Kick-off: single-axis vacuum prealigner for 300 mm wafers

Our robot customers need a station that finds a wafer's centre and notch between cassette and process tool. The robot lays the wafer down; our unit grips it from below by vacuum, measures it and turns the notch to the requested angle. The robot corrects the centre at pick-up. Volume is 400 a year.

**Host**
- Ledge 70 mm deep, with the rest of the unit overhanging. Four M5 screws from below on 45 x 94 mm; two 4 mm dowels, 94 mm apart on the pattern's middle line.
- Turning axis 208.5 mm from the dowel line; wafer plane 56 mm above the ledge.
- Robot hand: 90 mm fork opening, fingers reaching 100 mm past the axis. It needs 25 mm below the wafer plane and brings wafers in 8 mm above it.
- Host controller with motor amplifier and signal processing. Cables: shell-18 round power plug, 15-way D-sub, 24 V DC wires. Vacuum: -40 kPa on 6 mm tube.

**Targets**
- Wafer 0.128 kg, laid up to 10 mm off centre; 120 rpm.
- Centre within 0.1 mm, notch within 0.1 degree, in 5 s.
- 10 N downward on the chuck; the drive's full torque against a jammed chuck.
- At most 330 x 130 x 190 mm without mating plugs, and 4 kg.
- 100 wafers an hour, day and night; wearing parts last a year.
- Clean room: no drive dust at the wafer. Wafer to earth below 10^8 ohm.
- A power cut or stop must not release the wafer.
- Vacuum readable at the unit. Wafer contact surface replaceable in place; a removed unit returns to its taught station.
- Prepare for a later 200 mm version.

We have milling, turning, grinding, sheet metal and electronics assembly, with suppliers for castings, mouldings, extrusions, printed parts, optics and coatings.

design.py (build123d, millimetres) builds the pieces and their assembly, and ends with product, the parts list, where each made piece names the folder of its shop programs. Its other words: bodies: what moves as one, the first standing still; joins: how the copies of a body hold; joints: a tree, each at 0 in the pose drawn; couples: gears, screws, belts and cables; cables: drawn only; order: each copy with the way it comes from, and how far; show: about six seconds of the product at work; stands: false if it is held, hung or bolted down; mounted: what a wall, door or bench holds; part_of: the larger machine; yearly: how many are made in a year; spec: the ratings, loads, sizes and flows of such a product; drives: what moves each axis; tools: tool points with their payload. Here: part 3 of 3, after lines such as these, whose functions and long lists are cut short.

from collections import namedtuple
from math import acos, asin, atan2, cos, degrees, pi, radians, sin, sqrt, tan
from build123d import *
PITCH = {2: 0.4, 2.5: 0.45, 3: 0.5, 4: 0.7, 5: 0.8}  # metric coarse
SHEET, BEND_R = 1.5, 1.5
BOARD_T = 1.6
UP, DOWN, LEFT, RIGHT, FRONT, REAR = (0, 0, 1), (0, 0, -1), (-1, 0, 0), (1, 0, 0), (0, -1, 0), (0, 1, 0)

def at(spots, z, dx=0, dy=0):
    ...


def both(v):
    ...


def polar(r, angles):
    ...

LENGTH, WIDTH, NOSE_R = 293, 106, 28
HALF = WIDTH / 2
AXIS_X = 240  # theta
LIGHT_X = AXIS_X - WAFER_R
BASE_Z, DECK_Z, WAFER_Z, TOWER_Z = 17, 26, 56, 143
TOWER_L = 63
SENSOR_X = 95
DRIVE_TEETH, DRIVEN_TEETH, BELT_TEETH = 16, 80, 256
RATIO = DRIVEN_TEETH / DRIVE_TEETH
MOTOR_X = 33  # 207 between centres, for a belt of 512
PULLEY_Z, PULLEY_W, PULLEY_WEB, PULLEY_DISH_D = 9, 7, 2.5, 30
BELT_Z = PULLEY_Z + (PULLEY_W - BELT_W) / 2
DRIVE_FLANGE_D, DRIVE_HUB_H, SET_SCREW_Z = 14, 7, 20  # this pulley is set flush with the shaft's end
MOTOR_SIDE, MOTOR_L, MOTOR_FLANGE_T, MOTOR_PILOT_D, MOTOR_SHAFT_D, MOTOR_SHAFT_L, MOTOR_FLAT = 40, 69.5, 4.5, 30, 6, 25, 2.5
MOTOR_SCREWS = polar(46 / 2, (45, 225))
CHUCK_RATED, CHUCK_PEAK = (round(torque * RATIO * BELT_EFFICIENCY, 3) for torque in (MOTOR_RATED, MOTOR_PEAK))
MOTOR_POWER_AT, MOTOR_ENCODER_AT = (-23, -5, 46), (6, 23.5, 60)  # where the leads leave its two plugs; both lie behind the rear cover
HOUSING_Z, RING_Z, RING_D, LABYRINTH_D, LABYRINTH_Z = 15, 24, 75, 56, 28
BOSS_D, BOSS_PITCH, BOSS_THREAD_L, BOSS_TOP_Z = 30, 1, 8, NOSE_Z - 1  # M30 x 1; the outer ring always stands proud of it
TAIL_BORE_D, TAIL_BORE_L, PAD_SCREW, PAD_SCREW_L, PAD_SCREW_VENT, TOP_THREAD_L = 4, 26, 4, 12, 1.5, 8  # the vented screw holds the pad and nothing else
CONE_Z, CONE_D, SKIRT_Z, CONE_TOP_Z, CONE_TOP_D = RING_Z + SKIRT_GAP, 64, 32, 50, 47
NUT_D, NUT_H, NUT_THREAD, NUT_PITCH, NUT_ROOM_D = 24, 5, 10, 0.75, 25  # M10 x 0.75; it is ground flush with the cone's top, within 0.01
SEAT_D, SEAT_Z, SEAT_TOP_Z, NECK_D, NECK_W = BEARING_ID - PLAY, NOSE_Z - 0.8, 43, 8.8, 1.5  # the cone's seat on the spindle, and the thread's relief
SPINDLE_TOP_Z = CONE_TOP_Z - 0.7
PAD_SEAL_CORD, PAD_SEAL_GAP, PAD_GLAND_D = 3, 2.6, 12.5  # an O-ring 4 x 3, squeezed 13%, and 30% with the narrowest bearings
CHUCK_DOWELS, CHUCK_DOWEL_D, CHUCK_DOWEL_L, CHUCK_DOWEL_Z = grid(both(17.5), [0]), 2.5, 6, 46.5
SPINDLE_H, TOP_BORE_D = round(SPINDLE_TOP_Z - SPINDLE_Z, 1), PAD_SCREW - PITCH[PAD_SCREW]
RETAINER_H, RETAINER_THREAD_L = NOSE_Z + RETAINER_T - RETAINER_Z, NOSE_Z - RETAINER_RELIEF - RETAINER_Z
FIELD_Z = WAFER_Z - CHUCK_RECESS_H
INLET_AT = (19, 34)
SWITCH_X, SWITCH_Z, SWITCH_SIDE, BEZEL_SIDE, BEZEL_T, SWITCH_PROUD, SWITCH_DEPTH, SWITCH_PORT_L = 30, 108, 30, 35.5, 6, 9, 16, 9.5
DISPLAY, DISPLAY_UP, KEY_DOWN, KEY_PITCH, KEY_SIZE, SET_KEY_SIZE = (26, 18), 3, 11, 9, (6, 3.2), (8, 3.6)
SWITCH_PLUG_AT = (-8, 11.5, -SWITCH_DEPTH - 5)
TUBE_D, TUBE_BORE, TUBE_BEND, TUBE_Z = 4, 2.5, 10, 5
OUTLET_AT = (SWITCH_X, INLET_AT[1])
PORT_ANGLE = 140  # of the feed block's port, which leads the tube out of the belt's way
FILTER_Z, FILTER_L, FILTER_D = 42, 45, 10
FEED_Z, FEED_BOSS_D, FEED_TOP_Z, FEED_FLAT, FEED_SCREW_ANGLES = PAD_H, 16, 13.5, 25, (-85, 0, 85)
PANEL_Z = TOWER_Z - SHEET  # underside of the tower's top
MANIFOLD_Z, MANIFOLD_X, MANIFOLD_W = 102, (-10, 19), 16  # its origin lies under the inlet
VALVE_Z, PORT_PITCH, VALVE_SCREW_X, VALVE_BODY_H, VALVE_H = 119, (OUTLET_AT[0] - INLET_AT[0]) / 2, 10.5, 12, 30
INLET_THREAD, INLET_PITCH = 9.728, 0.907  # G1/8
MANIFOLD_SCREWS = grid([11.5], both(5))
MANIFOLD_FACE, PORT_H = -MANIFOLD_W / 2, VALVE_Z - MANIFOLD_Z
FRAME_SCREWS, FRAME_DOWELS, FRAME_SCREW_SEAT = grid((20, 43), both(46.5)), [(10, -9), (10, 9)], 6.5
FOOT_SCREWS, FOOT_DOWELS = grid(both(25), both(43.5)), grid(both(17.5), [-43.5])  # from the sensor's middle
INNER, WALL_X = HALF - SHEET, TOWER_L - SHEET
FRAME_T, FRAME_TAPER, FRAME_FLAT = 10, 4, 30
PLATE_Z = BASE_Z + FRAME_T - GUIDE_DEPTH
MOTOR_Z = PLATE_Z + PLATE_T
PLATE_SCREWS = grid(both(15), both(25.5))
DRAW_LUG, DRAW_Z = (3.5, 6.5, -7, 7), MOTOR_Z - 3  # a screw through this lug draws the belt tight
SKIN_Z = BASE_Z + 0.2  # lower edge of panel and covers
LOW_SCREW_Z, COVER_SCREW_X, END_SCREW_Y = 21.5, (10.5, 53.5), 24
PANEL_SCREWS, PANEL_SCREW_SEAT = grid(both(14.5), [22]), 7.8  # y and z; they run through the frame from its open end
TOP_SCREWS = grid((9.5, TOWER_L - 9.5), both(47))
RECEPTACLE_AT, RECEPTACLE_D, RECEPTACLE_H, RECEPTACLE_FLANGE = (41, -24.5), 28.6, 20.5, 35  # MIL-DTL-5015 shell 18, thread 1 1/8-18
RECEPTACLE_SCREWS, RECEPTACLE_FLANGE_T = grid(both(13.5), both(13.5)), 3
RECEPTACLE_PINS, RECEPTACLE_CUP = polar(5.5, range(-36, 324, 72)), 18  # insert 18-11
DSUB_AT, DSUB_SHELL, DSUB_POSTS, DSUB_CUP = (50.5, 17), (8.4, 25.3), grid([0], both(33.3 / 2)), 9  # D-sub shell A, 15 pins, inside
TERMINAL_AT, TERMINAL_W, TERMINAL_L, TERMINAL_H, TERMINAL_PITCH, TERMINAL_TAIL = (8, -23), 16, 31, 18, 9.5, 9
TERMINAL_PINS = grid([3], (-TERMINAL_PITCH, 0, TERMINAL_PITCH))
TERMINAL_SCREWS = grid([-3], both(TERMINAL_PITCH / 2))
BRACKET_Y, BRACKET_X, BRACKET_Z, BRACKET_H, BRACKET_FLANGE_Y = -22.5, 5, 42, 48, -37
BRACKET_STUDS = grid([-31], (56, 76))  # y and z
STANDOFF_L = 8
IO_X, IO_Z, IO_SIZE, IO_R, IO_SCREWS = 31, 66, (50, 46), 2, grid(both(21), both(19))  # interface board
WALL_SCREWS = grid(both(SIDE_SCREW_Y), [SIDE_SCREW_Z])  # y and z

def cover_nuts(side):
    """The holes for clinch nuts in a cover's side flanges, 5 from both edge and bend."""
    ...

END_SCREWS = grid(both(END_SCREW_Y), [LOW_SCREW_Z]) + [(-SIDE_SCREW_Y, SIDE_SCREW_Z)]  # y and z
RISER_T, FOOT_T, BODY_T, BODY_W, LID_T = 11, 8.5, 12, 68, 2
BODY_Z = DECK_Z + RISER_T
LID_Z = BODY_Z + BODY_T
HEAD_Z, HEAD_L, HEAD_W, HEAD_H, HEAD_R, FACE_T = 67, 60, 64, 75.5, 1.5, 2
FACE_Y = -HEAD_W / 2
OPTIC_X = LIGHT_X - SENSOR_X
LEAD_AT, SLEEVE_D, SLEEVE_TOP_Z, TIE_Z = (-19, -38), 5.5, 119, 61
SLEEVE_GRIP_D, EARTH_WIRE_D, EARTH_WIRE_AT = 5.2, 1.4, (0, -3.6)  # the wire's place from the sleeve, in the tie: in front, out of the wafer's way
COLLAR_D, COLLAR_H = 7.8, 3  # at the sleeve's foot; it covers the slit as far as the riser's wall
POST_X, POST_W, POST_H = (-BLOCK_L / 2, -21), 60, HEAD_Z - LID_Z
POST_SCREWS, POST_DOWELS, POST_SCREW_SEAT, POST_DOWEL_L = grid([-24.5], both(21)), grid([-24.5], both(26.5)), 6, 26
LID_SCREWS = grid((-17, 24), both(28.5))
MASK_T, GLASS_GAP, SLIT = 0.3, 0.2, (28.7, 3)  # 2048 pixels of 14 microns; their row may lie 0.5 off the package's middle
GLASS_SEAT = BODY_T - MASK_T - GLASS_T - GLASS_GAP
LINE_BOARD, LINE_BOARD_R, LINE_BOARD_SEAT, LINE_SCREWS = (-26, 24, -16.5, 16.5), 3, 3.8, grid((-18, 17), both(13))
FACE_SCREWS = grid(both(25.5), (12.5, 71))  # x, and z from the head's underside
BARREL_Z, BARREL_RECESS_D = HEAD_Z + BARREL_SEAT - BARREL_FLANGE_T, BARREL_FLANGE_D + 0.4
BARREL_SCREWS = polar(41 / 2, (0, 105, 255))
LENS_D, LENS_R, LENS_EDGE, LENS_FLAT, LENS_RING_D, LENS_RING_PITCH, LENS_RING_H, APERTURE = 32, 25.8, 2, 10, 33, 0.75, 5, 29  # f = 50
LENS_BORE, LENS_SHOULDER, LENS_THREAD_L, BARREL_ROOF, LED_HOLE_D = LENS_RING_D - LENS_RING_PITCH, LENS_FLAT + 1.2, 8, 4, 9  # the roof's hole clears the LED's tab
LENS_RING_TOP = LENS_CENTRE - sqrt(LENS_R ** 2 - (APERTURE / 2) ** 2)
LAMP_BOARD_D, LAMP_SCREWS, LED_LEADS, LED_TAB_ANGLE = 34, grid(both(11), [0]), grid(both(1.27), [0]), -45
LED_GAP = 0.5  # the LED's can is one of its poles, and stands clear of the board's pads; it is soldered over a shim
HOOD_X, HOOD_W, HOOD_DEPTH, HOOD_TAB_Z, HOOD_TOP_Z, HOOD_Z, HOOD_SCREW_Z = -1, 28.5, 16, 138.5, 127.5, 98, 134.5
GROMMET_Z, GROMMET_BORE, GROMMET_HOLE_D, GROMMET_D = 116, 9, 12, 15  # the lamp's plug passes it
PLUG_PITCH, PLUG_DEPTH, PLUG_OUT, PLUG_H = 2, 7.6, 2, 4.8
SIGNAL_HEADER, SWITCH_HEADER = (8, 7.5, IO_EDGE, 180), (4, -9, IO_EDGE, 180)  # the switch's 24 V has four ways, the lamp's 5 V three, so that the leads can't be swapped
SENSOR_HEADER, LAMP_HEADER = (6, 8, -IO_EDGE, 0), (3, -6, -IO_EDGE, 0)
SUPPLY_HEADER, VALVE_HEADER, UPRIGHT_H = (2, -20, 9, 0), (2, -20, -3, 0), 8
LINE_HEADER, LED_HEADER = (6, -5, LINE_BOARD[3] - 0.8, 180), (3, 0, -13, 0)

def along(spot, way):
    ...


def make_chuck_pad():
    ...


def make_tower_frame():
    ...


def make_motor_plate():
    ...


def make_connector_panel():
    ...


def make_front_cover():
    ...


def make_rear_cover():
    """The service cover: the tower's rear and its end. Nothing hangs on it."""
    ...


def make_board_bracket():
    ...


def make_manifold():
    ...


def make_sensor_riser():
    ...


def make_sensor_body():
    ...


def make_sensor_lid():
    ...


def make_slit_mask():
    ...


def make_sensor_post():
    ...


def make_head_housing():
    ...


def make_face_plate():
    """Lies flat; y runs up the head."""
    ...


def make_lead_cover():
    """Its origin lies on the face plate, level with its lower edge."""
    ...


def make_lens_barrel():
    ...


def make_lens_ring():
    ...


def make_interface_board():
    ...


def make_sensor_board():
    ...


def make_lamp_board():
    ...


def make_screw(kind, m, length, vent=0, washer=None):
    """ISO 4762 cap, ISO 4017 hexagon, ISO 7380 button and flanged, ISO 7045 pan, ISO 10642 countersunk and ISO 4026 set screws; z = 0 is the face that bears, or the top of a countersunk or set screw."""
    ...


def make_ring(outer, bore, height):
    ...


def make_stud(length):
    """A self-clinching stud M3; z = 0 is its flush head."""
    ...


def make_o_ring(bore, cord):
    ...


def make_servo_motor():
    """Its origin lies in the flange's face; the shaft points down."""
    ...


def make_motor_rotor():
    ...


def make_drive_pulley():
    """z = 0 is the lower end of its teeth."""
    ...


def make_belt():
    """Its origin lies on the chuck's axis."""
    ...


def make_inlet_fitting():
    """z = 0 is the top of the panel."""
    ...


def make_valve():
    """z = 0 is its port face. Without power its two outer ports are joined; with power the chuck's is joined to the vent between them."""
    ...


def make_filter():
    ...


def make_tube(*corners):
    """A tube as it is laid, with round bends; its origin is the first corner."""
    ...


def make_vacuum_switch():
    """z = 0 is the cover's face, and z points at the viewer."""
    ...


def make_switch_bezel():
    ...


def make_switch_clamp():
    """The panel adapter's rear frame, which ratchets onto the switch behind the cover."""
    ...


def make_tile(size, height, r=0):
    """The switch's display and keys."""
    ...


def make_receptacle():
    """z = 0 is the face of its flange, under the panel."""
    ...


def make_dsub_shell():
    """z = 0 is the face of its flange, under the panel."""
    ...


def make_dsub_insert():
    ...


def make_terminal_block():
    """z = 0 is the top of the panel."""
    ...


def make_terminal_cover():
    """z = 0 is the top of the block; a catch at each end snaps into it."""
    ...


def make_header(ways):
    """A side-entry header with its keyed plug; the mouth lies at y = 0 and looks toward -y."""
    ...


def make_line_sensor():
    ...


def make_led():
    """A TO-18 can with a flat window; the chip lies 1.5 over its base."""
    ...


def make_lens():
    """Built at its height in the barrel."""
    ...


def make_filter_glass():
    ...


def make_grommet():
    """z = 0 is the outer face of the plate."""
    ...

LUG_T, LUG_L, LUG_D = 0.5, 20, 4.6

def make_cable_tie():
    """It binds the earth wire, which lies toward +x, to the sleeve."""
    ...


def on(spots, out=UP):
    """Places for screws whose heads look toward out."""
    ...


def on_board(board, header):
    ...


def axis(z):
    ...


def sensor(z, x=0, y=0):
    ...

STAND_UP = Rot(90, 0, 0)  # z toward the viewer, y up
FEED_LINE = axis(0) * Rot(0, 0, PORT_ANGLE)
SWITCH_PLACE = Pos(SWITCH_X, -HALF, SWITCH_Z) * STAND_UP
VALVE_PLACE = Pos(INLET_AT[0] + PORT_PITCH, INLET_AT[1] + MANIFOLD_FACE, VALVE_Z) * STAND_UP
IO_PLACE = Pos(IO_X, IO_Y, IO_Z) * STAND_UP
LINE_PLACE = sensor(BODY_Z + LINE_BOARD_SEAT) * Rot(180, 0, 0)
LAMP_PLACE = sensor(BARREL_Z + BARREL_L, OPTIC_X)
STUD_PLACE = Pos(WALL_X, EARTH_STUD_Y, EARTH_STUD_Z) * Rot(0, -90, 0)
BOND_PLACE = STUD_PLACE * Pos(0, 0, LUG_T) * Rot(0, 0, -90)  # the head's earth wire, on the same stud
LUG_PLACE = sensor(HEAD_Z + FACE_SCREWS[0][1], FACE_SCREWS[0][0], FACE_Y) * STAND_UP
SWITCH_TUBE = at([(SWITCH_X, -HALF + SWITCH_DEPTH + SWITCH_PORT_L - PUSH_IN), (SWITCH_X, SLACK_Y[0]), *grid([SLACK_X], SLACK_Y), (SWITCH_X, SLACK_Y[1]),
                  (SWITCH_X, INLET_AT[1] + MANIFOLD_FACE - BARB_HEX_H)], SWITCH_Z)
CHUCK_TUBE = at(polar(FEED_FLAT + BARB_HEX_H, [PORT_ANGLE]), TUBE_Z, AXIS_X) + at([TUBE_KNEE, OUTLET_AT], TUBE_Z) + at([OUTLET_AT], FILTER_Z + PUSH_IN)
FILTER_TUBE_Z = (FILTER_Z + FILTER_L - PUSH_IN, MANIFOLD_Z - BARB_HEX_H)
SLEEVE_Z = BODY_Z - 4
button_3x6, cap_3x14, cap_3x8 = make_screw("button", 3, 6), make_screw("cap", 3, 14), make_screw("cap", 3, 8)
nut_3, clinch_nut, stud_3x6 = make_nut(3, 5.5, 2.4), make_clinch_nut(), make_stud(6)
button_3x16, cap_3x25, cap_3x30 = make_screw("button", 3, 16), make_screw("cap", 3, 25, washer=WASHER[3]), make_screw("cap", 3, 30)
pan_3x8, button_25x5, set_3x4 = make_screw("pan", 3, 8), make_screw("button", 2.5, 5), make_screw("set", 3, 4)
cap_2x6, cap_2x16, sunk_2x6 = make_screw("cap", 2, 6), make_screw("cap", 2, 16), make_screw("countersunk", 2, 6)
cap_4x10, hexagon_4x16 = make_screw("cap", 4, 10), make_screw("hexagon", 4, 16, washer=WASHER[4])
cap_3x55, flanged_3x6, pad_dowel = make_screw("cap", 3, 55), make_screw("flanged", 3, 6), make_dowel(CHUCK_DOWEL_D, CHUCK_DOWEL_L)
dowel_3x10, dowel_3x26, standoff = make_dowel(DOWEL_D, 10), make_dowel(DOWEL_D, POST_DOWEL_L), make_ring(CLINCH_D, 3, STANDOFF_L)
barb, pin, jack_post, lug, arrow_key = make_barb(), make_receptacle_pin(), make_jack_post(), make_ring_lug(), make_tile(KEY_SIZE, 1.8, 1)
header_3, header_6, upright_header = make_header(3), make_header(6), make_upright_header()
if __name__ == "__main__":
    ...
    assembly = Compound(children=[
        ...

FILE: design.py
        axis(SPINDLE_TOP_Z + PAD_SEAL_GAP / 2) * make_o_ring(PAD_SCREW, PAD_SEAL_CORD),  # Pad seal-1
        *[place * pad_dowel for place in on(at(CHUCK_DOWELS, CHUCK_DOWEL_Z, AXIS_X))],  # Pad dowel
        axis(CONE_TOP_Z) * make_chuck_pad(),  # Chuck pad-1
        axis(FIELD_Z) * make_screw("countersunk", PAD_SCREW, PAD_SCREW_L, vent=PAD_SCREW_VENT),  # Vented screw-1

        Pos(0, 0, BASE_Z) * make_tower_frame(),  # Tower frame-1
        *[place * cap_4x10 for place in on(at(FRAME_SCREWS, BASE_Z + FRAME_T - FRAME_SCREW_SEAT))],  # Frame screw
        Pos(MOTOR_X, 0, PLATE_Z) * make_motor_plate(),  # Motor plate-1
        *[place * hexagon_4x16 for place in on(at(PLATE_SCREWS, MOTOR_Z, MOTOR_X))],  # Tension screw
        along((DRAW_LUG[0], 0, DRAW_Z), LEFT) * make_screw("button", 3, 12),  # Draw screw-1
        Pos(MOTOR_X, 0, MOTOR_Z) * make_servo_motor(),  # Servo motor-1
        Pos(MOTOR_X, 0, MOTOR_Z) * make_motor_rotor(),  # Motor rotor-1
        *[place * cap_4x10 for place in on(at(MOTOR_SCREWS, MOTOR_Z + MOTOR_FLANGE_T, MOTOR_X))],  # Motor screw
        Pos(MOTOR_X, 0, PULLEY_Z) * make_drive_pulley(),  # Drive pulley-1
        along((MOTOR_X + MOTOR_FLAT + 4, 0, SET_SCREW_Z), RIGHT) * set_3x4,  # Set screw-1
        along((MOTOR_X, MOTOR_SHAFT_D / 2 + 4, SET_SCREW_Z), REAR) * set_3x4,  # Set screw-2
        axis(BELT_Z) * make_belt(),  # Belt-1

        Pos(0, 0, SKIN_Z) * make_connector_panel(),  # Connector panel-1
        *[place * clinch_nut for place in on([(TOWER_L, y, z) for y, z in PANEL_SCREWS], RIGHT)],  # Panel nut
        *[place * cap_3x55 for place in on([(SHEET + PANEL_SCREW_SEAT, y, z) for y, z in PANEL_SCREWS], LEFT)],  # Panel screw
        Pos(*RECEPTACLE_AT, PANEL_Z) * make_receptacle(),  # Receptacle-1
        *[Pos(*RECEPTACLE_AT, PANEL_Z) * Pos(x, y) * pin for x, y in RECEPTACLE_PINS],  # Receptacle pin
        *[place * pan_3x8 for place in on(at(RECEPTACLE_SCREWS, TOWER_Z, *RECEPTACLE_AT))],  # Receptacle screw
        *[place * nut_3 for place in on(at(RECEPTACLE_SCREWS, PANEL_Z - RECEPTACLE_FLANGE_T, *RECEPTACLE_AT), DOWN)],  # Receptacle nut
        Pos(*DSUB_AT, PANEL_Z) * make_dsub_shell(),  # Signal connector-1
        Pos(*DSUB_AT, PANEL_Z) * make_dsub_insert(),  # Signal connector insert-1
        *[place * jack_post for place in on(at(DSUB_POSTS, TOWER_Z, *DSUB_AT))],  # Jack post
        Pos(*TERMINAL_AT, TOWER_Z) * make_terminal_block(),  # Terminal block-1
        Pos(*TERMINAL_AT, TOWER_Z + TERMINAL_H) * make_terminal_cover(),  # Terminal cover-1
        *[place * button_3x6 for place in on(at(TERMINAL_SCREWS, PANEL_Z, *TERMINAL_AT), DOWN)],  # Terminal block screw
        STUD_PLACE * Pos(0, 0, -SHEET) * make_stud(10),  # Earth stud-1
        STUD_PLACE * lug,  # Earth lug-1
        BOND_PLACE * lug,  # Earth lug-3
        BOND_PLACE * Pos(0, 0, LUG_T) * nut_3,  # Earth nut-1
        Pos(*INLET_AT, MANIFOLD_Z) * make_manifold(),  # Manifold-1
        *[place * button_3x6 for place in on(at(MANIFOLD_SCREWS, TOWER_Z, *INLET_AT))],  # Manifold screw
        Pos(*INLET_AT, TOWER_Z) * make_inlet_fitting(),  # Inlet fitting-1
        VALVE_PLACE * make_valve(),  # Solenoid valve-1
        *[VALVE_PLACE * Pos(x, 0, VALVE_BODY_H) * cap_2x16 for x in both(VALVE_SCREW_X)],  # Valve screw
        FEED_LINE * Pos(FEED_FLAT, 0, TUBE_Z) * Rot(0, 90, 0) * Rot(0, 0, 30) * barb,  # Barb-1
        along((*OUTLET_AT, MANIFOLD_Z), DOWN) * barb,  # Barb-2
        along((SWITCH_X, INLET_AT[1] + MANIFOLD_FACE, SWITCH_Z), FRONT) * barb,  # Barb-3
        Pos(*OUTLET_AT, FILTER_Z) * make_filter(),  # Line filter-1
        Pos(*OUTLET_AT, FILTER_TUBE_Z[0]) * make_ring(TUBE_D, TUBE_BORE, FILTER_TUBE_Z[1] - FILTER_TUBE_Z[0]),  # Filter tube-1
        Pos(*SWITCH_TUBE[0]) * make_tube(*SWITCH_TUBE),  # Switch tube-1
        Pos(*CHUCK_TUBE[0]) * make_tube(*CHUCK_TUBE),  # Chuck tube-1
        Pos(0, 0, BRACKET_Z) * make_board_bracket(),  # Board bracket-1
        *[place * stud_3x6 for place in on([(TOWER_L, y, z) for y, z in BRACKET_STUDS], LEFT)],  # Bracket stud
        *[place * nut_3 for place in on([(WALL_X - SHEET, y, z) for y, z in BRACKET_STUDS], LEFT)],  # Bracket nut
        *[IO_PLACE * Pos(x, y, -STANDOFF_L) * standoff for x, y in IO_SCREWS],  # Standoff
        IO_PLACE * make_interface_board(),  # Interface board-1
        *[IO_PLACE * Pos(x, y, BOARD_T) * pan_3x8 for x, y in IO_SCREWS],  # Board screw
        on_board(IO_PLACE, SIGNAL_HEADER) * make_header(SIGNAL_HEADER[0]),  # Signal header-1
        *[on_board(board, header) * header_6 for board, header in ((IO_PLACE, SENSOR_HEADER), (LINE_PLACE, LINE_HEADER))],  # Sensor header
        on_board(IO_PLACE, SWITCH_HEADER) * make_header(SWITCH_HEADER[0]),  # Switch header-1
        *[on_board(board, header) * header_3 for board, header in ((IO_PLACE, LAMP_HEADER), (LAMP_PLACE, LED_HEADER))],  # Small header
        *[on_board(IO_PLACE, header) * upright_header for header in (SUPPLY_HEADER, VALVE_HEADER)],  # Upright header
        Pos(0, 0, SKIN_Z) * make_front_cover(),  # Front cover-1
        Pos(0, 0, SKIN_Z) * make_rear_cover(),  # Rear cover-1
        *[Pos(0, 0, SKIN_Z) * along(spot, h.way) * Pos(0, 0, SHEET) * clinch_nut for side in both(1) for h in cover_nuts(side) for spot in h.spots],  # Cover nut
        *[place * flanged_3x6 for side in both(1) for place in on([(x, side * HALF, LOW_SCREW_Z) for x in COVER_SCREW_X], (0, side, 0))],  # Cover screw
        *[place * flanged_3x6 for place in on(at(TOP_SCREWS, TOWER_Z))],  # Cover screw
        *[place * flanged_3x6 for place in on([(TOWER_L, y, z) for y, z in WALL_SCREWS], RIGHT)],  # Cover screw
        *[place * flanged_3x6 for place in on([(0, y, z) for y, z in END_SCREWS], LEFT)],  # Cover screw
        SWITCH_PLACE * make_vacuum_switch(),  # Vacuum switch-1
        SWITCH_PLACE * Pos(0, DISPLAY_UP, SWITCH_PROUD - 1) * make_tile(DISPLAY, 0.8),  # Switch display-1
        SWITCH_PLACE * Pos(0, -KEY_DOWN, SWITCH_PROUD - 1) * make_tile(SET_KEY_SIZE, 1.8, 1),  # Set key-1
        *[SWITCH_PLACE * Pos(x, -KEY_DOWN, SWITCH_PROUD - 1) * arrow_key for x in both(KEY_PITCH)],  # Arrow key
        SWITCH_PLACE * make_switch_bezel(),  # Switch bezel-1
        SWITCH_PLACE * Pos(0, 0, -SHEET - 6) * make_switch_clamp(),  # Switch clamp-1

        *[place * dowel_3x26 for place in on(at(FOOT_DOWELS, BODY_Z + FOOT_T - POST_DOWEL_L, SENSOR_X))],  # Sensor dowel
        sensor(DECK_Z) * make_sensor_riser(),  # Sensor riser-1
        sensor(BODY_Z) * make_sensor_body(),  # Sensor body-1
        *[place * cap_3x25 for place in on(at(FOOT_SCREWS, BODY_Z + FOOT_T, SENSOR_X))],  # Sensor screw
        LINE_PLACE * make_sensor_board(),  # Sensor board-1
        sensor(BODY_Z + LINE_BOARD_SEAT, OPTIC_X) * make_line_sensor(),  # Line sensor-1
        *[LINE_PLACE * Pos(x, y, BOARD_T) * cap_2x6 for x, y in LINE_SCREWS],  # Sensor board screw
        sensor(BODY_Z + GLASS_SEAT) * make_slit_mask(),  # Slit mask-1
        sensor(BODY_Z + GLASS_SEAT + MASK_T) * make_filter_glass(),  # Filter glass-1
        sensor(LID_Z) * make_sensor_lid(),  # Sensor lid-1
        *[place * sunk_2x6 for place in on(at(LID_SCREWS, LID_Z + LID_T, SENSOR_X))],  # Lid screw
        sensor(LID_Z) * make_sensor_post(),  # Sensor post-1
        *[place * dowel_3x26 for place in on(at(POST_DOWELS, LID_Z + (POST_H - POST_DOWEL_L) / 2, SENSOR_X))],  # Post dowel
        *[place * cap_3x30 for place in on(at(POST_SCREWS, BODY_Z + POST_SCREW_SEAT, SENSOR_X), DOWN)],  # Post screw
        sensor(HEAD_Z) * make_head_housing(),  # Head housing-1
        sensor(BARREL_Z, OPTIC_X) * make_lens_barrel(),  # Lens barrel-1
        *[place * cap_2x6 for place in on(at(BARREL_SCREWS, BARREL_Z, LIGHT_X), DOWN)],  # Barrel screw
        sensor(BARREL_Z + (LENS_FLAT + LENS_SHOULDER) / 2, OPTIC_X) * make_o_ring(APERTURE, 1.5),  # Lens cushion-1
        sensor(BARREL_Z, OPTIC_X) * make_lens(),  # Lens-1
        sensor(BARREL_Z + LENS_RING_TOP - LENS_RING_H, OPTIC_X) * make_lens_ring(),  # Lens ring-1
        LAMP_PLACE * make_lamp_board(),  # Lamp board-1
        LAMP_PLACE * Pos(0, 0, -LED_GAP) * Rot(180, 0, 0) * make_led(),  # LED-1
        *[LAMP_PLACE * Pos(x, y, BOARD_T) * cap_2x6 for x, y in LAMP_SCREWS],  # Lamp board screw
        sensor(HEAD_Z, 0, FACE_Y + FACE_T) * STAND_UP * make_face_plate(),  # Face plate-1
        LUG_PLACE * lug,  # Earth lug-2
        *[place * cap_3x8 for place in on([(SENSOR_X + x, FACE_Y - LUG_T * (k == 0), HEAD_Z + z) for k, (x, z) in enumerate(FACE_SCREWS)], FRONT)],  # Face screw
        along((SENSOR_X + HOOD_X, FACE_Y + FACE_T, HOOD_SCREW_Z), REAR) * clinch_nut,  # Clinch nut-1
        along((SENSOR_X + HOOD_X, FACE_Y, GROMMET_Z), REAR) * make_grommet(),  # Grommet-1
        sensor(HOOD_Z, HOOD_X, FACE_Y) * make_lead_cover(),  # Lead cover-1
        along((SENSOR_X + HOOD_X, FACE_Y - SHEET, HOOD_SCREW_Z), FRONT) * cap_3x8,  # Lead cover screw-1
        sensor(SLEEVE_Z, *LEAD_AT) * make_ring(SLEEVE_D, SLEEVE_D - 1, SLEEVE_TOP_Z - SLEEVE_Z),  # Lead sleeve-1
        sensor(BODY_Z + FOOT_T, *LEAD_AT) * make_ring(COLLAR_D, SLEEVE_GRIP_D, COLLAR_H),  # Lead collar-1
        sensor(TIE_Z, *LEAD_AT) * Rot(0, 0, degrees(atan2(*EARTH_WIRE_AT[::-1]))) * make_cable_tie(),  # Cable tie-1
    ])


# ---------------------------------------------------------------- the product
def made(name, material, finish, **more):
    return {name: {"folder": name.lower().replace(" ", "_"), "material": material, "finish": finish, **more}}


def bought(name, what, finish="stainless steel", **more):
    return {name: {"bought": what, "finish": finish, **more}}


def thread(male, d, pitch, start, end):
    return {"male": male, "d": d, "pitch": pitch, "from": list(start), "to": list(end)}


def upright_thread(male, d, pitch, z, length):
    return thread(male, d, pitch, (0, 0, z), (0, 0, round(z + length, 2)))


def tapped(spots, z0, z1, m=3):
    return [thread(False, m, PITCH[m], (x, y, z0), (x, y, z1)) for x, y in spots]


def copies(name, last, first=1):
    return [f"{name}-{k}" for k in range(first, last + 1)]


def put(names, way=UP, travel=20, **more):
    return {"put": [names] if isinstance(names, str) else names, "from": list(way), "travel": travel, **more}


def first(*names):
    return {"put": list(names)}


def laid(name, how):
    return {"put": [name], "in_place": how}


def group(name, *steps):
    return {"group": name, "steps": list(steps)}


def cable(d, finish, *corners):
    """A cable along straight runs between the corners, with round bends."""
    points, r = [Vector(c) for c in corners], 3.3 * d
    ways = [(b - a).normalized() for a, b in zip(points, points[1:])]
    through = [(points[0], ways[0])]
    for p, before, after in zip(points[1:], ways, ways[1:]):
        back = r * tan(radians(before.get_angle(after)) / 2)
        through += [(p - before * back, before), (p + after * back, after)]
    through.append((points[-1], ways[-1]))
    return {"d": d, "finish": finish, "through": [["frame", [round(v, 2) for v in p], [round(v, 3) for v in way]] for p, way in through]}


def mouth(board, header, way=None):
    """Where the wire of one way, or the whole cable, leaves a side-entry plug."""
    across = 0 if way is None else (way - (header[0] - 1) / 2) * PLUG_PITCH
    return tuple((on_board(board, header) * Pos(across, -PLUG_OUT, PLUG_H / 2)).position)


def cap_of(header, way):
    return tuple((on_board(IO_PLACE, header) * Pos((way - 0.5) * PLUG_PITCH, 0, UPRIGHT_H)).position)


def phase_wire(k, finish):
    """It rises inside the bow of the switch's tube, and crosses over the motor."""
    x, y, z = MOTOR_X + MOTOR_POWER_AT[0], MOTOR_POWER_AT[1] + (k - 1.5) * 2.5, MOTOR_Z + MOTOR_POWER_AT[2]
    px, py = (c + v for c, v in zip(RECEPTACLE_AT, RECEPTACLE_PINS[(3, 0, 2, 1)[k]]))
    over = SWITCH_Z + TUBE_D
    return cable(1.6, finish, (x, y, z), (x, y, over), (x + 12, y, over), (px, py, over), (px, py, PANEL_Z - RECEPTACLE_CUP))


def terminal_tail(k):
    return TERMINAL_AT[0] + TERMINAL_PINS[k][0], TERMINAL_AT[1] + TERMINAL_PINS[k][1], TOWER_Z - TERMINAL_TAIL


def supply_wire(k, finish):
    (tx, ty, tz), (x, y, z), front = terminal_tail(k), cap_of(SUPPLY_HEADER, k), -47.5
    lane = 7.5 + 2 * k
    return cable(1.5, finish, (tx, ty, tz), (tx, ty, 122), (lane, ty - 4, 110), (lane, front, 90), (x, front, z), (x, y, z))


def valve_wire(k, finish):
    (x, y, z), (vx, vy, vz) = cap_of(VALVE_HEADER, k), tuple((VALVE_PLACE * Pos((k - 0.5) * PLUG_PITCH, 0, VALVE_H)).position)
    lane, front = 4.2 + 1.4 * k, -45.5
    return cable(1.2, finish, (vx, vy, vz), (vx, -10 - 2 * k, vz), (lane, -14 - 2 * k, 116), (lane, front, 84), (lane, front, z + 10), (x, front, z), (x, y, z))


def spare_loop(k):
    """Along the channel, round a loop under the sensor and up the sleeve; the lamp's two wires and the earth wire lie in a row."""
    x, y = SENSOR_X + LEAD_AT[0], LEAD_AT[1] + (k - 1) * 1.3
    return [(x + dx, y, z) for dx, z in ((8, 6), (8, 19.5), (35, 19.5), (35, 28.8), (0, 28.8), (0, 124.5))]


def lamp_wire(k, finish):
    (x, y, z), (lx, ly, lz), side = mouth(IO_PLACE, LAMP_HEADER, k), mouth(LAMP_PLACE, LED_HEADER, k), (k - 0.5) * 1.5
    gx, loop = SENSOR_X + HOOD_X - side, spare_loop(k)
    (_, lane, low), (_, _, high) = loop[0], loop[-1]
    return cable(1.2, finish, (x, y, z), (x, y, 34), (x, lane, 20), (x, lane, low), *loop, (gx + side - 9, lane - 3, high), (gx, lane - 3, GROMMET_Z),
                 (gx, -24.5 - side, GROMMET_Z), (lx, -24.5 - side, lz), (lx, ly, lz))


def harness():
    signal, sensor_out, sensor_in, switch = mouth(IO_PLACE, SIGNAL_HEADER), mouth(IO_PLACE, SENSOR_HEADER), mouth(LINE_PLACE, LINE_HEADER), mouth(IO_PLACE, SWITCH_HEADER)
    encoder = (MOTOR_X + MOTOR_ENCODER_AT[0], MOTOR_ENCODER_AT[1], MOTOR_Z + MOTOR_ENCODER_AT[2])
    dx, dy, dz = *DSUB_AT, PANEL_Z - DSUB_CUP
    plug = tuple((SWITCH_PLACE * Pos(*SWITCH_PLUG_AT)).position)
    stud, bond, lug = (tuple((place * Pos(0, -LUG_L, LUG_D / 2)).position) for place in (STUD_PLACE, BOND_PLACE, LUG_PLACE))
    earth, loop = terminal_tail(2), spare_loop(2)
    (_, lane, low), (sleeve, _, high) = loop[0], loop[-1]
    tied, notch = (sleeve + EARTH_WIRE_AT[0], LEAD_AT[1] + EARTH_WIRE_AT[1]), sleeve + 9.5
    return [
        *[phase_wire(k, f"{colour} plastic") for k, colour in enumerate(("red", "white", "blue", "green"))],
        cable(3.3, "grey plastic", encoder, (dx, *encoder[1:]), (dx, encoder[1], dz)),
        cable(3.5, "grey plastic", signal, (*signal[:2], 107), (dx - 4, dy - 6, 107), (dx, dy - 6, 124), (dx, dy - 6, dz)),
        supply_wire(0, "red plastic"), supply_wire(1, "black plastic"),
        cable(1.6, "green plastic", earth, (*earth[:2], 127), (earth[0] + 13, -8, 127), (stud[0], -5, stud[2]), stud),
        valve_wire(0, "red plastic"), valve_wire(1, "black plastic"),
        cable(2, "black plastic", plug, (plug[0], -20.5, plug[2]), (plug[0], -20.5, 106), (*switch[:2], 106), switch),
        cable(3.5, "grey plastic", sensor_out, (sensor_out[0], -31, 9), (89, -31, 9), (89, -31, 32.5), (89, 20, 32.5), (114, 20, 30), (114, -33, 26.5),
              (sensor_in[0], -33, sensor_in[2]), sensor_in),  # with a loop in the riser
        lamp_wire(0, "orange plastic"), lamp_wire(1, "white plastic"),
        cable(EARTH_WIRE_D, "#6f8a2a plastic", bond, (*bond[:2], 39), (bond[0], lane, 39), (48, lane, 39), (48, lane, low), *loop, (notch, lane, high), (notch, lane, 95),
              (notch, tied[1], 86), (*tied, 70), (*tied, TIE_Z - 2.5), (tied[0], -44.5, 51), (*lug[:2], 51), lug),
    ]


ALUMINIUM, SHEET_ALUMINIUM, STAINLESS, TURNED_STAINLESS = "aluminium 6061-T6", "aluminium 5052-H32", "stainless steel 304", "stainless steel 303"
SATIN, DARK_STAINLESS = "aluminium", "#6b6c69 stainless steel"
MOTOR = "AC servo motor 24 V 50 W, medium inertia, 40 mm flange, 3000 rpm, with 17-bit encoder"
SWITCH = "digital vacuum switch 24 V, 30 mm square, 4 mm push-in port"
RECEPTACLE = "box receptacle MS3102A18-11P, 5 pins, 23 A"
DSUB = "D-sub plug DA-15, solder cups, with M3 clinch nuts"
BEARING = "angular contact ball bearing 7901, 12 x 24 x 6, sealed, conductive clean-room grease, of a pair matched back to back"
TUBE_WAY = (*(round(v, 4) for v in polar(1, [PORT_ANGLE])[0]), 0)
TUBING = dict(material="TPU", tube=TUBE_D)
RING_THREAD = dict(d=LENS_RING_D, pitch=LENS_RING_PITCH)
SWITCH_PARTS = ["Vacuum switch-1", "Switch display-1", "Set key-1", *copies("Arrow key", 2)]

product = {
    "name": "Wafer prealigner",
    "yearly": 400,
    "part_of": "wafer handling front end of a semiconductor tool",
    "stands": False,
    "mounted": ["Base plate-1"],
    "pieces": {
        **made("Base plate", ALUMINIUM, SATIN), **made("Deck", ALUMINIUM, SATIN), **made("Hatch", SHEET_ALUMINIUM, SATIN), **made("Belt cover", SHEET_ALUMINIUM, SATIN),
        **made("Dust shim", STAINLESS, "stainless steel"),
        **made("Bearing housing", ALUMINIUM, SATIN, threads=[upright_thread(True, BOSS_D, BOSS_PITCH, BOSS_TOP_Z - HOUSING_Z, -BOSS_THREAD_L)]),
        **made("Bearing retainer", TURNED_STAINLESS, "stainless steel", threads=[upright_thread(False, BOSS_D, BOSS_PITCH, 0, RETAINER_THREAD_L)]),
        **made("Spindle", "stainless steel 420", "stainless steel", threads=[upright_thread(True, NUT_THREAD, NUT_PITCH, SPINDLE_H, SEAT_TOP_Z + NECK_W - SPINDLE_TOP_Z)]),
        **made("Lock nut", TURNED_STAINLESS, "stainless steel", threads=[upright_thread(False, NUT_THREAD, NUT_PITCH, 0, NUT_H)]),
        **made("Bearing spacer", TURNED_STAINLESS, "stainless steel"), **made("Outer spacer", TURNED_STAINLESS, "stainless steel"), **made("Cone hub", ALUMINIUM, "nickel"),
        **made("Chuck pad", "PEEK ESD", "#33363e plastic"),  # static-dissipative and uncoated: it is the wafer's way to earth
        **made("Feed block", ALUMINIUM, SATIN),
        **made("Tower frame", ALUMINIUM, SATIN), **made("Motor plate", ALUMINIUM, SATIN), **made("Manifold", ALUMINIUM, SATIN),
        **made("Connector panel", STAINLESS, DARK_STAINLESS), **made("Front cover", STAINLESS, DARK_STAINLESS),
        **made("Rear cover", STAINLESS, DARK_STAINLESS), **made("Board bracket", STAINLESS, "stainless steel"),
        **made("Sensor riser", ALUMINIUM, SATIN), **made("Sensor body", ALUMINIUM, SATIN), **made("Sensor lid", SHEET_ALUMINIUM, SATIN),
        **made("Slit mask", STAINLESS, "blackened steel"), **made("Sensor post", ALUMINIUM, SATIN),
        **made("Head housing", ALUMINIUM, SATIN), **made("Face plate", SHEET_ALUMINIUM, SATIN), **made("Lead cover", SHEET_ALUMINIUM, SATIN),
        **made("Lens barrel", ALUMINIUM, "black anodised aluminium", threads=[thread(False, start=(0, 0, 0), end=(0, 0, LENS_THREAD_L), **RING_THREAD)]),
        **made("Lens ring", "acetal (POM)", "black plastic", threads=[thread(True, start=(0, 0, 0), end=(0, 0, LENS_RING_H), **RING_THREAD)]),
        **made("Interface board", "FR4", "green plastic"), **made("Sensor board", "FR4", "green plastic"), **made("Lamp board", "FR4", "green plastic"),

        **bought("Servo motor", MOTOR, "black paint", grams=240), **bought("Motor rotor", MOTOR, "steel", grams=80),
        **bought("Drive pulley", f"timing pulley 2GT, {DRIVE_TEETH} teeth, bore 6, two M3 set screws", SATIN, material=ALUMINIUM, grams=3.5,
                 threads=[thread(False, 3, PITCH[3], (x * 3, y * 3, SET_SCREW_Z - PULLEY_Z), (x * 7, y * 7, SET_SCREW_Z - PULLEY_Z)) for x, y, _ in (RIGHT, REAR)]),
        **bought("Driven pulley", "timing pulley 2GT, 80 teeth, two flanges, stepped bore 12 and 30, four side holes", SATIN, material=ALUMINIUM, grams=31),
        **bought("Belt", "timing belt 2GT-512-6, corded polyurethane", "black rubber", material="TPU", grams=4),
        **bought("Bearing outer ring", BEARING, "steel", material="bearing steel 100Cr6", grams=7.5), **bought("Bearing inner ring", BEARING, "steel", material="bearing steel 100Cr6", grams=3.5),
        **bought("Rotary seal", "shaft lip seal 8 x 12 x 3, FKM with a PTFE-faced lip, for dry running", "black rubber", material="rubber FKM", grams=0.4),
        **bought("Pad seal", "ORING 4x3", "black rubber", material="rubber FKM"), **bought("Deck seal", "ORING 72x2", "black rubber", material="rubber FKM"),
        **bought("Lens cushion", "ORING 29x1.5", "black rubber", material="rubber FKM"),
        **bought("Drive pin", "spring pin ISO 8752 2 x 4", material="stainless spring steel 301"),
        **bought("Vented screw", "vented countersunk socket screw M4 x 12, black", "#33363e paint", material=STAINLESS, grams=1.2,
                 threads=[thread(True, PAD_SCREW, PITCH[PAD_SCREW], (0, 0, -2.5), (0, 0, -PAD_SCREW_L))]),

        **bought("Inlet fitting", "straight fitting G1/8 for 6 mm tube, translucent, sealant on the thread", "#dfe6e2 plastic", material="PP", grams=6,
                 threads=[thread(True, INLET_THREAD, INLET_PITCH, (0, 0, 0), (0, 0, -8))]),
        **bought("Solenoid valve", "3-port solenoid valve for vacuum, 10 mm, normally open, 24 V 0.5 W, with gasket", "light grey plastic", material="PBT-GF30", grams=14),
        **bought("Line filter", "in-line vacuum filter, 5 micron, 4 mm push-in ports", "clear", material="PC", grams=5),
        **bought("Barb", "barb fitting M3 for 4 x 2.5 tube, with gasket", "nickel", material="brass C360", grams=0.7, threads=[thread(True, 3, PITCH[3], (0, 0, 0), (0, 0, -3))]),
        **bought("Filter tube", "polyurethane tube 4 x 2.5", "blue plastic", grams=0.2, **TUBING), **bought("Switch tube", "polyurethane tube 4 x 2.5, 90 long", "blue plastic", grams=0.8, **TUBING),
        **bought("Chuck tube", "polyurethane tube 4 x 2.5, 240 long", "blue plastic", grams=2.2, **TUBING),
        **bought("Vacuum switch", SWITCH, "#d8c9a3 plastic", material="PBT-GF30", grams=40), **bought("Switch display", SWITCH, "#14191d plastic", material="acrylic", grams=1),

        **bought("Set key", SWITCH, "#3d64a8 plastic", material="ABS", grams=0.1), **bought("Arrow key", SWITCH, "#77695a plastic", material="ABS", grams=0.1),
        **bought("Switch bezel", "panel adapter bezel for a 30 mm pressure switch", "#cdb27a plastic", material="acetal (POM)", grams=3),
        **bought("Switch clamp", "panel adapter clip for a 30 mm pressure switch", "#cdb27a plastic", material="acetal (POM)", grams=3),

        **bought("Receptacle", RECEPTACLE, "#3a3520 paint", material=ALUMINIUM, grams=28),
        **bought("Receptacle pin", RECEPTACLE, "silver", material="brass C360", grams=1.2),
        **bought("Signal connector", DSUB, "brass", material="steel DC01", grams=6, threads=tapped(DSUB_POSTS, 0, -4)),
        **bought("Signal connector insert", DSUB, "#4a1712 plastic", material="PBT-GF30 V0", grams=4),
        **bought("Jack post", "D-sub jack post M3", "brass", material="brass C360", grams=0.8, threads=[thread(True, 3, PITCH[3], (0, 0, 0), (0, 0, -5.5))]),
        **bought("Terminal block", "through-panel barrier terminal block, 3 poles, 15 A, with M3 brass inserts", "black plastic", material="PBT-GF30 V0", grams=16, threads=tapped(TERMINAL_SCREWS, 0, 6.5)),
        **bought("Terminal cover", "clip-on cover for a 3-pole terminal block", "#9aa0b8 plastic", material="PC V0", grams=0.6),
        **{name: {"bought": f"JST PH header with plug, {ways} ways, 2 A", "finish": "white plastic", "material": "PA6 V0", "grams": 0.15 * ways}
           for name, ways in (("Signal header", 8), ("Sensor header", 6), ("Switch header", 4), ("Small header", 3), ("Upright header", 2))},
        **bought("Line sensor", "CCD line sensor ILX511, 2048 pixels of 14 microns, 5 V", "#30262c plastic", material="glass", grams=4),
        **bought("LED", "point-source LED 650 nm, emitter 0.15 across, TO-18 can with flat window, 20 mA", "nickel", material="steel DC01", grams=0.3),
        **bought("Lens", "plano-convex lens, 32 across, f 50", "clear", material="glass", grams=10),
        **bought("Filter glass", "red filter glass 43 x 50 x 1.1", "#2c2230 plastic", material="glass", grams=6),
        **bought("Earth lug", "crimp ring terminal M3 with marker sleeve", "#d9cba8 plastic", material="copper", grams=0.6),
        **bought("Grommet", "grommet for a 12 mm hole, bore 9", "black rubber", material="rubber EPDM", grams=0.4),
        **bought("Lead sleeve", "insulating sleeve 5.5 x 4.5", "black rubber", material="silicone", grams=0.8),
        **bought("Lead collar", "rubber cable sleeve, bore 5.2, wall 1.3, 3 long", "black rubber", material="silicone", grams=0.1),
        **bought("Cable tie", "cable tie 2.5 x 100", "#d9cba8 plastic", material="PA6", grams=0.2),

        **bought("Cover screw", "flanged button head socket screw M3 x 6, ISO 7380-2, nickel-plated", "nickel", material="bolt steel 23MnB4", grams=0.6, threads=[upright_thread(True, 3, PITCH[3], 0, -6)]),
        **bought("Sensor screw", "socket cap screw M3 x 25 with captive washer, ISO 10644", material=STAINLESS, grams=1.7, threads=[thread(True, 3, PITCH[3], (0, 0, -6), (0, 0, -24.5))]),
        **bought("Tension screw", "hexagon bolt M4 x 16 with captive washer, ISO 10644", material=STAINLESS, grams=2.6, threads=[thread(True, 4, PITCH[4], (0, 0, -1), (0, 0, -15.2))]),
        **{name: {"bought": size, "finish": "stainless steel"} for size, names in {
            "ISO7380 M3x6": ("Manifold screw", "Terminal block screw"), "ISO7380 M3x12": ("Draw screw",), "ISO7380 M3x16": ("Deck screw",),
            "ISO7380 M2.5x5": ("Pulley screw",), "ISO7045 M3x8": ("Board screw", "Receptacle screw"),
            "ISO4762 M2x6": ("Sensor board screw", "Barrel screw", "Lamp board screw"), "ISO4762 M2x16": ("Valve screw",),
            "ISO4762 M3x8": ("Face screw", "Lead cover screw", "Cartridge screw", "Feed block screw"), "ISO4762 M3x14": ("Sunk deck screw",), "ISO4762 M3x55": ("Panel screw",),
            "ISO4762 M3x30": ("Post screw",),  # class A4-80
            "ISO4762 M4x10": ("Motor screw", "Frame screw"), "ISO10642 M2x6": ("Hatch screw", "Lid screw", "Belt cover screw"),
            "ISO4026 M3x4": ("Set screw",), "ISO4032 M3": ("Earth nut", "Bracket nut", "Receptacle nut"),
            "ISO2338 3x10": ("Base dowel",), "ISO2338 3x26": ("Sensor dowel", "Post dowel"), "ISO2338 2.5x6": ("Pad dowel",),
            "STANDOFF M3x8": ("Standoff",), "STUD M3x10": ("Earth stud",), "STUD M3x6": ("Bracket stud",), "CLINCH M3": ("Clinch nut", "Cover nut", "Panel nut")}.items() for name in names},
    },
    "bodies": {
        "frame": ["Base plate-1"],
        "chuck": ["Spindle-1", "Driven pulley-1", *copies("Pulley screw", 4), *copies("Bearing inner ring", 2), "Bearing spacer-1", "Drive pin-1", "Cone hub-1",
                  "Lock nut-1", "Pad seal-1", *copies("Pad dowel", 2), "Chuck pad-1", "Vented screw-1"],
        "rotor": ["Motor rotor-1", "Drive pulley-1", *copies("Set screw", 2)],
    },
    "joins": [
        *[[dowel, "Base plate-1", "press"] for dowel in copies("Base dowel", 4)], *[[dowel, "Deck-1", "press"] for dowel in copies("Sensor dowel", 2)],
        *[[dowel, "Sensor post-1", "press"] for dowel in copies("Post dowel", 2)], *[[dowel, "Cone hub-1", "press"] for dowel in copies("Pad dowel", 2)],
        ["Drive pin-1", "Spindle-1", "press"], ["Rotary seal-1", "Feed block-1", "press"],
        *[[standoff, "Board bracket-1", "press"] for standoff in copies("Standoff", 4)], ["Clinch nut-1", "Face plate-1", "press"],
        *[[insert, "Connector panel-1", "press"] for insert in ("Earth stud-1", *copies("Bracket stud", 2), *copies("Panel nut", 2))],
        *[[nut, "Front cover-1", "press"] for nut in copies("Cover nut", 2)], ["Cover nut-3", "Rear cover-1", "press"],
        ["Chuck tube-1", "Barb-1", "press"], ["Filter tube-1", "Barb-2", "press"], ["Switch tube-1", "Barb-3", "press"],
        ["Chuck tube-1", "Line filter-1", "press"], ["Filter tube-1", "Line filter-1", "press"], ["Switch tube-1", "Vacuum switch-1", "press"],  # push-in collets
        ["Slit mask-1", "Sensor body-1", "glue"], ["Filter glass-1", "Slit mask-1", "glue"], ["Terminal cover-1", "Terminal block-1", "snap"],
        ["Switch clamp-1", "Vacuum switch-1", "clamp"], ["Cable tie-1", "Lead sleeve-1", "clamp"], ["Lead sleeve-1", "Sensor body-1", "press"], ["Lead collar-1", "Lead sleeve-1", "press"],
        *[[header, "Interface board-1", "solder"] for header in ("Signal header-1", "Sensor header-1", "Switch header-1", "Small header-1", *copies("Upright header", 2))],
        ["Sensor header-2", "Sensor board-1", "solder"], ["Line sensor-1", "Sensor board-1", "solder"], ["Small header-2", "Lamp board-1", "solder"], ["LED-1", "Lamp board-1", "solder"],
    ],
    "joints": [
        {"name": "theta", "type": "hinge", "on": "frame", "moves": "chuck", "at": [AXIS_X, 0, WAFER_Z], "axis": list(UP)},
        {"name": "motor", "type": "hinge", "on": "frame", "moves": "rotor", "at": [MOTOR_X, 0, MOTOR_Z], "axis": list(UP)},
    ],
    "couples": [{"follows": "motor", "drive": "theta", "ratio": RATIO, "between": ["Drive pulley-1", "Driven pulley-1"], "belt": "Belt-1"}],
    # The chuck scans at 60 rpm and returns at 120, and comes to each stop the way it scanned.
    # Ramps of 0.4 s ask 0.045 N m of the pad, which holds 0.14 at the switch's set point (PEEK on silicon, friction 0.2). The notch is read again before the handover.
    "drives": [{"joint": "theta", "by": ["Servo motor-1", "Motor rotor-1"], "rated": CHUCK_RATED, "peak": CHUCK_PEAK, "speed": 720, "brake": False}],
    "tools": [{"on": "Chuck pad-1", "at": [AXIS_X, 0, WAFER_Z], "payload_kg": 0.128}],
    # Rails. The amplifier, the image processor and the stop circuit stand in the host's controller.
    #   Motor, 24 V three-phase, 3.5 A rated and held to 4.1 A peak: amplifier > round receptacle (23 A pins) > four AWG 20 wires (U, V, W, earth) > motor plug.
    #     The host's stop cuts this rail. There is no brake.
    #   Encoder, 5 V 0.15 A from the amplifier, and its serial pair: D-sub > grey cable > encoder plug.
    #   24 V 0.2 A: terminal block > red and black wire > interface board J1 and its 0.5 A fuse. The third terminal goes to the earth stud.
    #     Solenoid valve, 21 mA: transistor Q1 > J3 > red and black wire. Without power it stays open, so a stop keeps the wafer held.
    #     Vacuum switch, 40 mA: J4 (the only plug of four ways) > black cable; its output returns through J2 to the D-sub.
    #   5 V 0.5 A from the interface board's converter:
    #     Line sensor, 15 mA: J5 > grey cable > sensor board; clocks and video pass through J2 > grey cable > D-sub.
    #     LED, 20 mA, flashed for about 50 microseconds a line: transistor Q2 > J6 > orange and white wire in the black sleeve > lamp board.
    #   Earth. Head: face screw > green-yellow wire > black sleeve > earth stud.
    #     Wafer: pad > cone > spindle > the bearings' grease > housing > base > frame > panel > earth stud; seats and threads are masked from the anodising.
    "cables": harness(),
    # Pulley screws, set screws, retainer and lock nut go on with thread-locker. The retainer takes 6 N m. The rotary seal runs dry.
    # The lock nut is bedded at 9 N m, slackened and set at 6 (3 kN), with the pulley held in soft jaws. The vented screw takes 0.4 N m, and the cover screws 0.6.
    # The tension screws stay half a turn loose until the draw screw has brought the belt to 20 N, gauged through the hatch.
    # The sensor's leads come finished, with plugs, lugs and sleeve; they go in with the panel and through the channel before the deck closes it. Their spare length lies in the riser.
    # Service: the rear cover bares draw screw, panel screws, the motor's plugs and the switch's tube and lead; with those two pulled, the front cover comes off the board.
    #   The panel lifts off the motor on two screws, and the sensor off the deck on four. The pad comes off on its one screw, and the bearings keep their preload.
    #   Belt, rotary seal and chuck tube are changed on the bench, behind the belt cover: two of the feed block's screws jack it out. The mounting dowels keep the taught station.
    "order": [
        first("Base plate-1"), put(copies("Base dowel", 4)), put("Dust shim-1"),
        put("Tower frame-1", travel=40), put(copies("Frame screw", 4)),
        group("motor", first("Motor plate-1"), put(["Servo motor-1", "Motor rotor-1"], travel=35), put(copies("Motor screw", 2), travel=75),
              put("Drive pulley-1", DOWN, 25), put("Set screw-1", RIGHT), put("Set screw-2", REAR)),
        put("@motor", travel=50), put(copies("Tension screw", 4), travel=90), put("Draw screw-1", LEFT),
        group("spindle", first("Spindle-1"), put("Driven pulley-1", DOWN), put(copies("Pulley screw", 4), DOWN)),
        group("cartridge", first("Bearing housing-1"), put("Deck seal-1", travel=30), put(["Bearing outer ring-1", "Bearing inner ring-1"], travel=30), put("Bearing spacer-1"),
              put("Outer spacer-1"), put(["Bearing outer ring-2", "Bearing inner ring-2"]), put("@spindle", DOWN, 50), put("Drive pin-1", RIGHT, 25), put("Bearing retainer-1"),
              put("Cone hub-1", travel=35), put("Lock nut-1"), put(copies("Pad dowel", 2)), put("Pad seal-1"), put("Chuck pad-1"), put("Vented screw-1")),
        put("@cartridge", travel=30), put(copies("Cartridge screw", 4), DOWN),
        laid("Belt-1", "wound"),  # an endless belt: from below, over the flanges while the motor is slid in
        group("feed", first("Feed block-1"), put("Rotary seal-1"), put("Barb-1", TUBE_WAY), put("Chuck tube-1", TUBE_WAY)),
        put("@feed", DOWN, 60), put(copies("Feed block screw", 3), DOWN), put("Belt cover-1", DOWN), put(copies("Belt cover screw", 8), DOWN),
        put("Line filter-1", travel=65), put("Filter tube-1", travel=30),
        group("manifold", first("Manifold-1"), put("Barb-2", DOWN), put("Barb-3", FRONT), put("Solenoid valve-1", FRONT), put(copies("Valve screw", 2), FRONT, 35)),
        group("interface", first("Interface board-1"), put(["Signal header-1", "Sensor header-1", "Switch header-1", "Small header-1", *copies("Upright header", 2)], FRONT)),
        group("bracket", first("Board bracket-1"), put(copies("Standoff", 4), REAR)),
        group("panel", first("Connector panel-1"), put(["Earth stud-1", *copies("Bracket stud", 2), *copies("Panel nut", 2)], RIGHT),
              put("Terminal block-1"), put("Terminal cover-1"), put(copies("Terminal block screw", 2), DOWN),
              put(["Receptacle-1", *copies("Receptacle pin", len(RECEPTACLE_PINS))], DOWN, 30), put(copies("Receptacle screw", 4), travel=30), put(copies("Receptacle nut", 4), DOWN),
              put(["Signal connector-1", "Signal connector insert-1"], DOWN, 8), put(copies("Jack post", 2)),
              put("Earth lug-1", LEFT, 70), put("Earth lug-3", LEFT, 70), put("Earth nut-1", LEFT, 70),
              put("@manifold", DOWN), put(copies("Manifold screw", 2)), put("Inlet fitting-1"),
              put("@bracket", LEFT, 70), put(copies("Bracket nut", 2), LEFT, 70), put("@interface", FRONT, 30), put(copies("Board screw", 4), FRONT, 30)),
        put("@panel", travel=110), put(copies("Panel screw", 2), LEFT, 70),
        put("Deck-1", travel=50), put(copies("Deck screw", 3)), put(copies("Sunk deck screw", 2)), put("Hatch-1"), put(copies("Hatch screw", 4)), put(copies("Sensor dowel", 2)),
        group("lamp", first("Lamp board-1"), put("LED-1", DOWN), put("Small header-2")),
        group("barrel", first("Lens barrel-1"), put("Lens cushion-1", DOWN), put("Lens-1", DOWN), put("Lens ring-1", DOWN), put("@lamp"), put(copies("Lamp board screw", 2))),
        group("head", first("Head housing-1"), put("@barrel", DOWN, 80), put(copies("Barrel screw", 3), DOWN)),
        group("face", first("Face plate-1"), put("Clinch nut-1", REAR), put("Grommet-1", FRONT)),
        group("line board", first("Sensor board-1"), put("Line sensor-1"), put("Sensor header-2", DOWN)),
        group("post", first("Sensor post-1"), put(copies("Post dowel", 2), travel=30)),
        group("sensor", first("Sensor body-1"), put("@line board", DOWN), put(copies("Sensor board screw", 4), DOWN), put("Slit mask-1"), put("Filter glass-1"),
              put("Sensor lid-1"), put(copies("Lid screw", 4)), put("@post"), put("@head"), put(copies("Post screw", 2), DOWN, 40)),
        put("Sensor riser-1", travel=25), put("@sensor", travel=30), put(copies("Sensor screw", 4), travel=30),
        # the lamp's plug goes through the grommet to its header, the wires through the slit in the foot, and the sleeve down along them
        put("@face", FRONT), put("Earth lug-2", FRONT), put(copies("Face screw", 4), FRONT), put("Lead collar-1"), put("Lead sleeve-1", travel=30), laid("Cable tie-1", "tied"),
        put("Lead cover-1", FRONT), put("Lead cover screw-1", FRONT),
        group("front", first("Front cover-1"), put("Cover nut-1", LEFT), put("Cover nut-2", RIGHT),
              put("Switch bezel-1", FRONT), put(SWITCH_PARTS, FRONT, 40), put("Switch clamp-1", REAR, 30)),
        put("@front", FRONT, 40), put(copies("Cover screw", 2), FRONT),
        laid("Switch tube-1", "threaded"),  # through the open end, as are the switch's lead and the motor's plug
        group("rear", first("Rear cover-1"), put("Cover nut-3", LEFT)),
        put("@rear", REAR, 115), put(copies("Cover screw", 4, 3), REAR), put(copies("Cover screw", 8, 5)),
        put(copies("Cover screw", 10, 9), RIGHT), put(copies("Cover screw", 13, 11), LEFT),
    ],
    "show": [
        {"light": True, "seconds": 0.6}, {"move": {"theta": 400}, "seconds": 2.8, "steady": True}, {"move": {"theta": 250}, "seconds": 1.2}, {"move": {"theta": 360}, "seconds": 1.2},
    ],
    "spec": {
        "grams": 3000,
        "size": [LENGTH, None, None],
        "volts": 24,
        "mates": [["Base plate-1", "M5"]],
        "loads": [{"joint": "theta", "newton_metres": CHUCK_PEAK}, {"on": "Chuck pad-1", "newtons": 10, "way": list(DOWN)}],
        "flows": [{"of": "air", "bar": 0.4, "in": [AXIS_X, 0, WAFER_Z - 3], "out": [*INLET_AT, TOWER_Z + 18], "bore": 1}],  # 0.4 bar of vacuum
    },
}
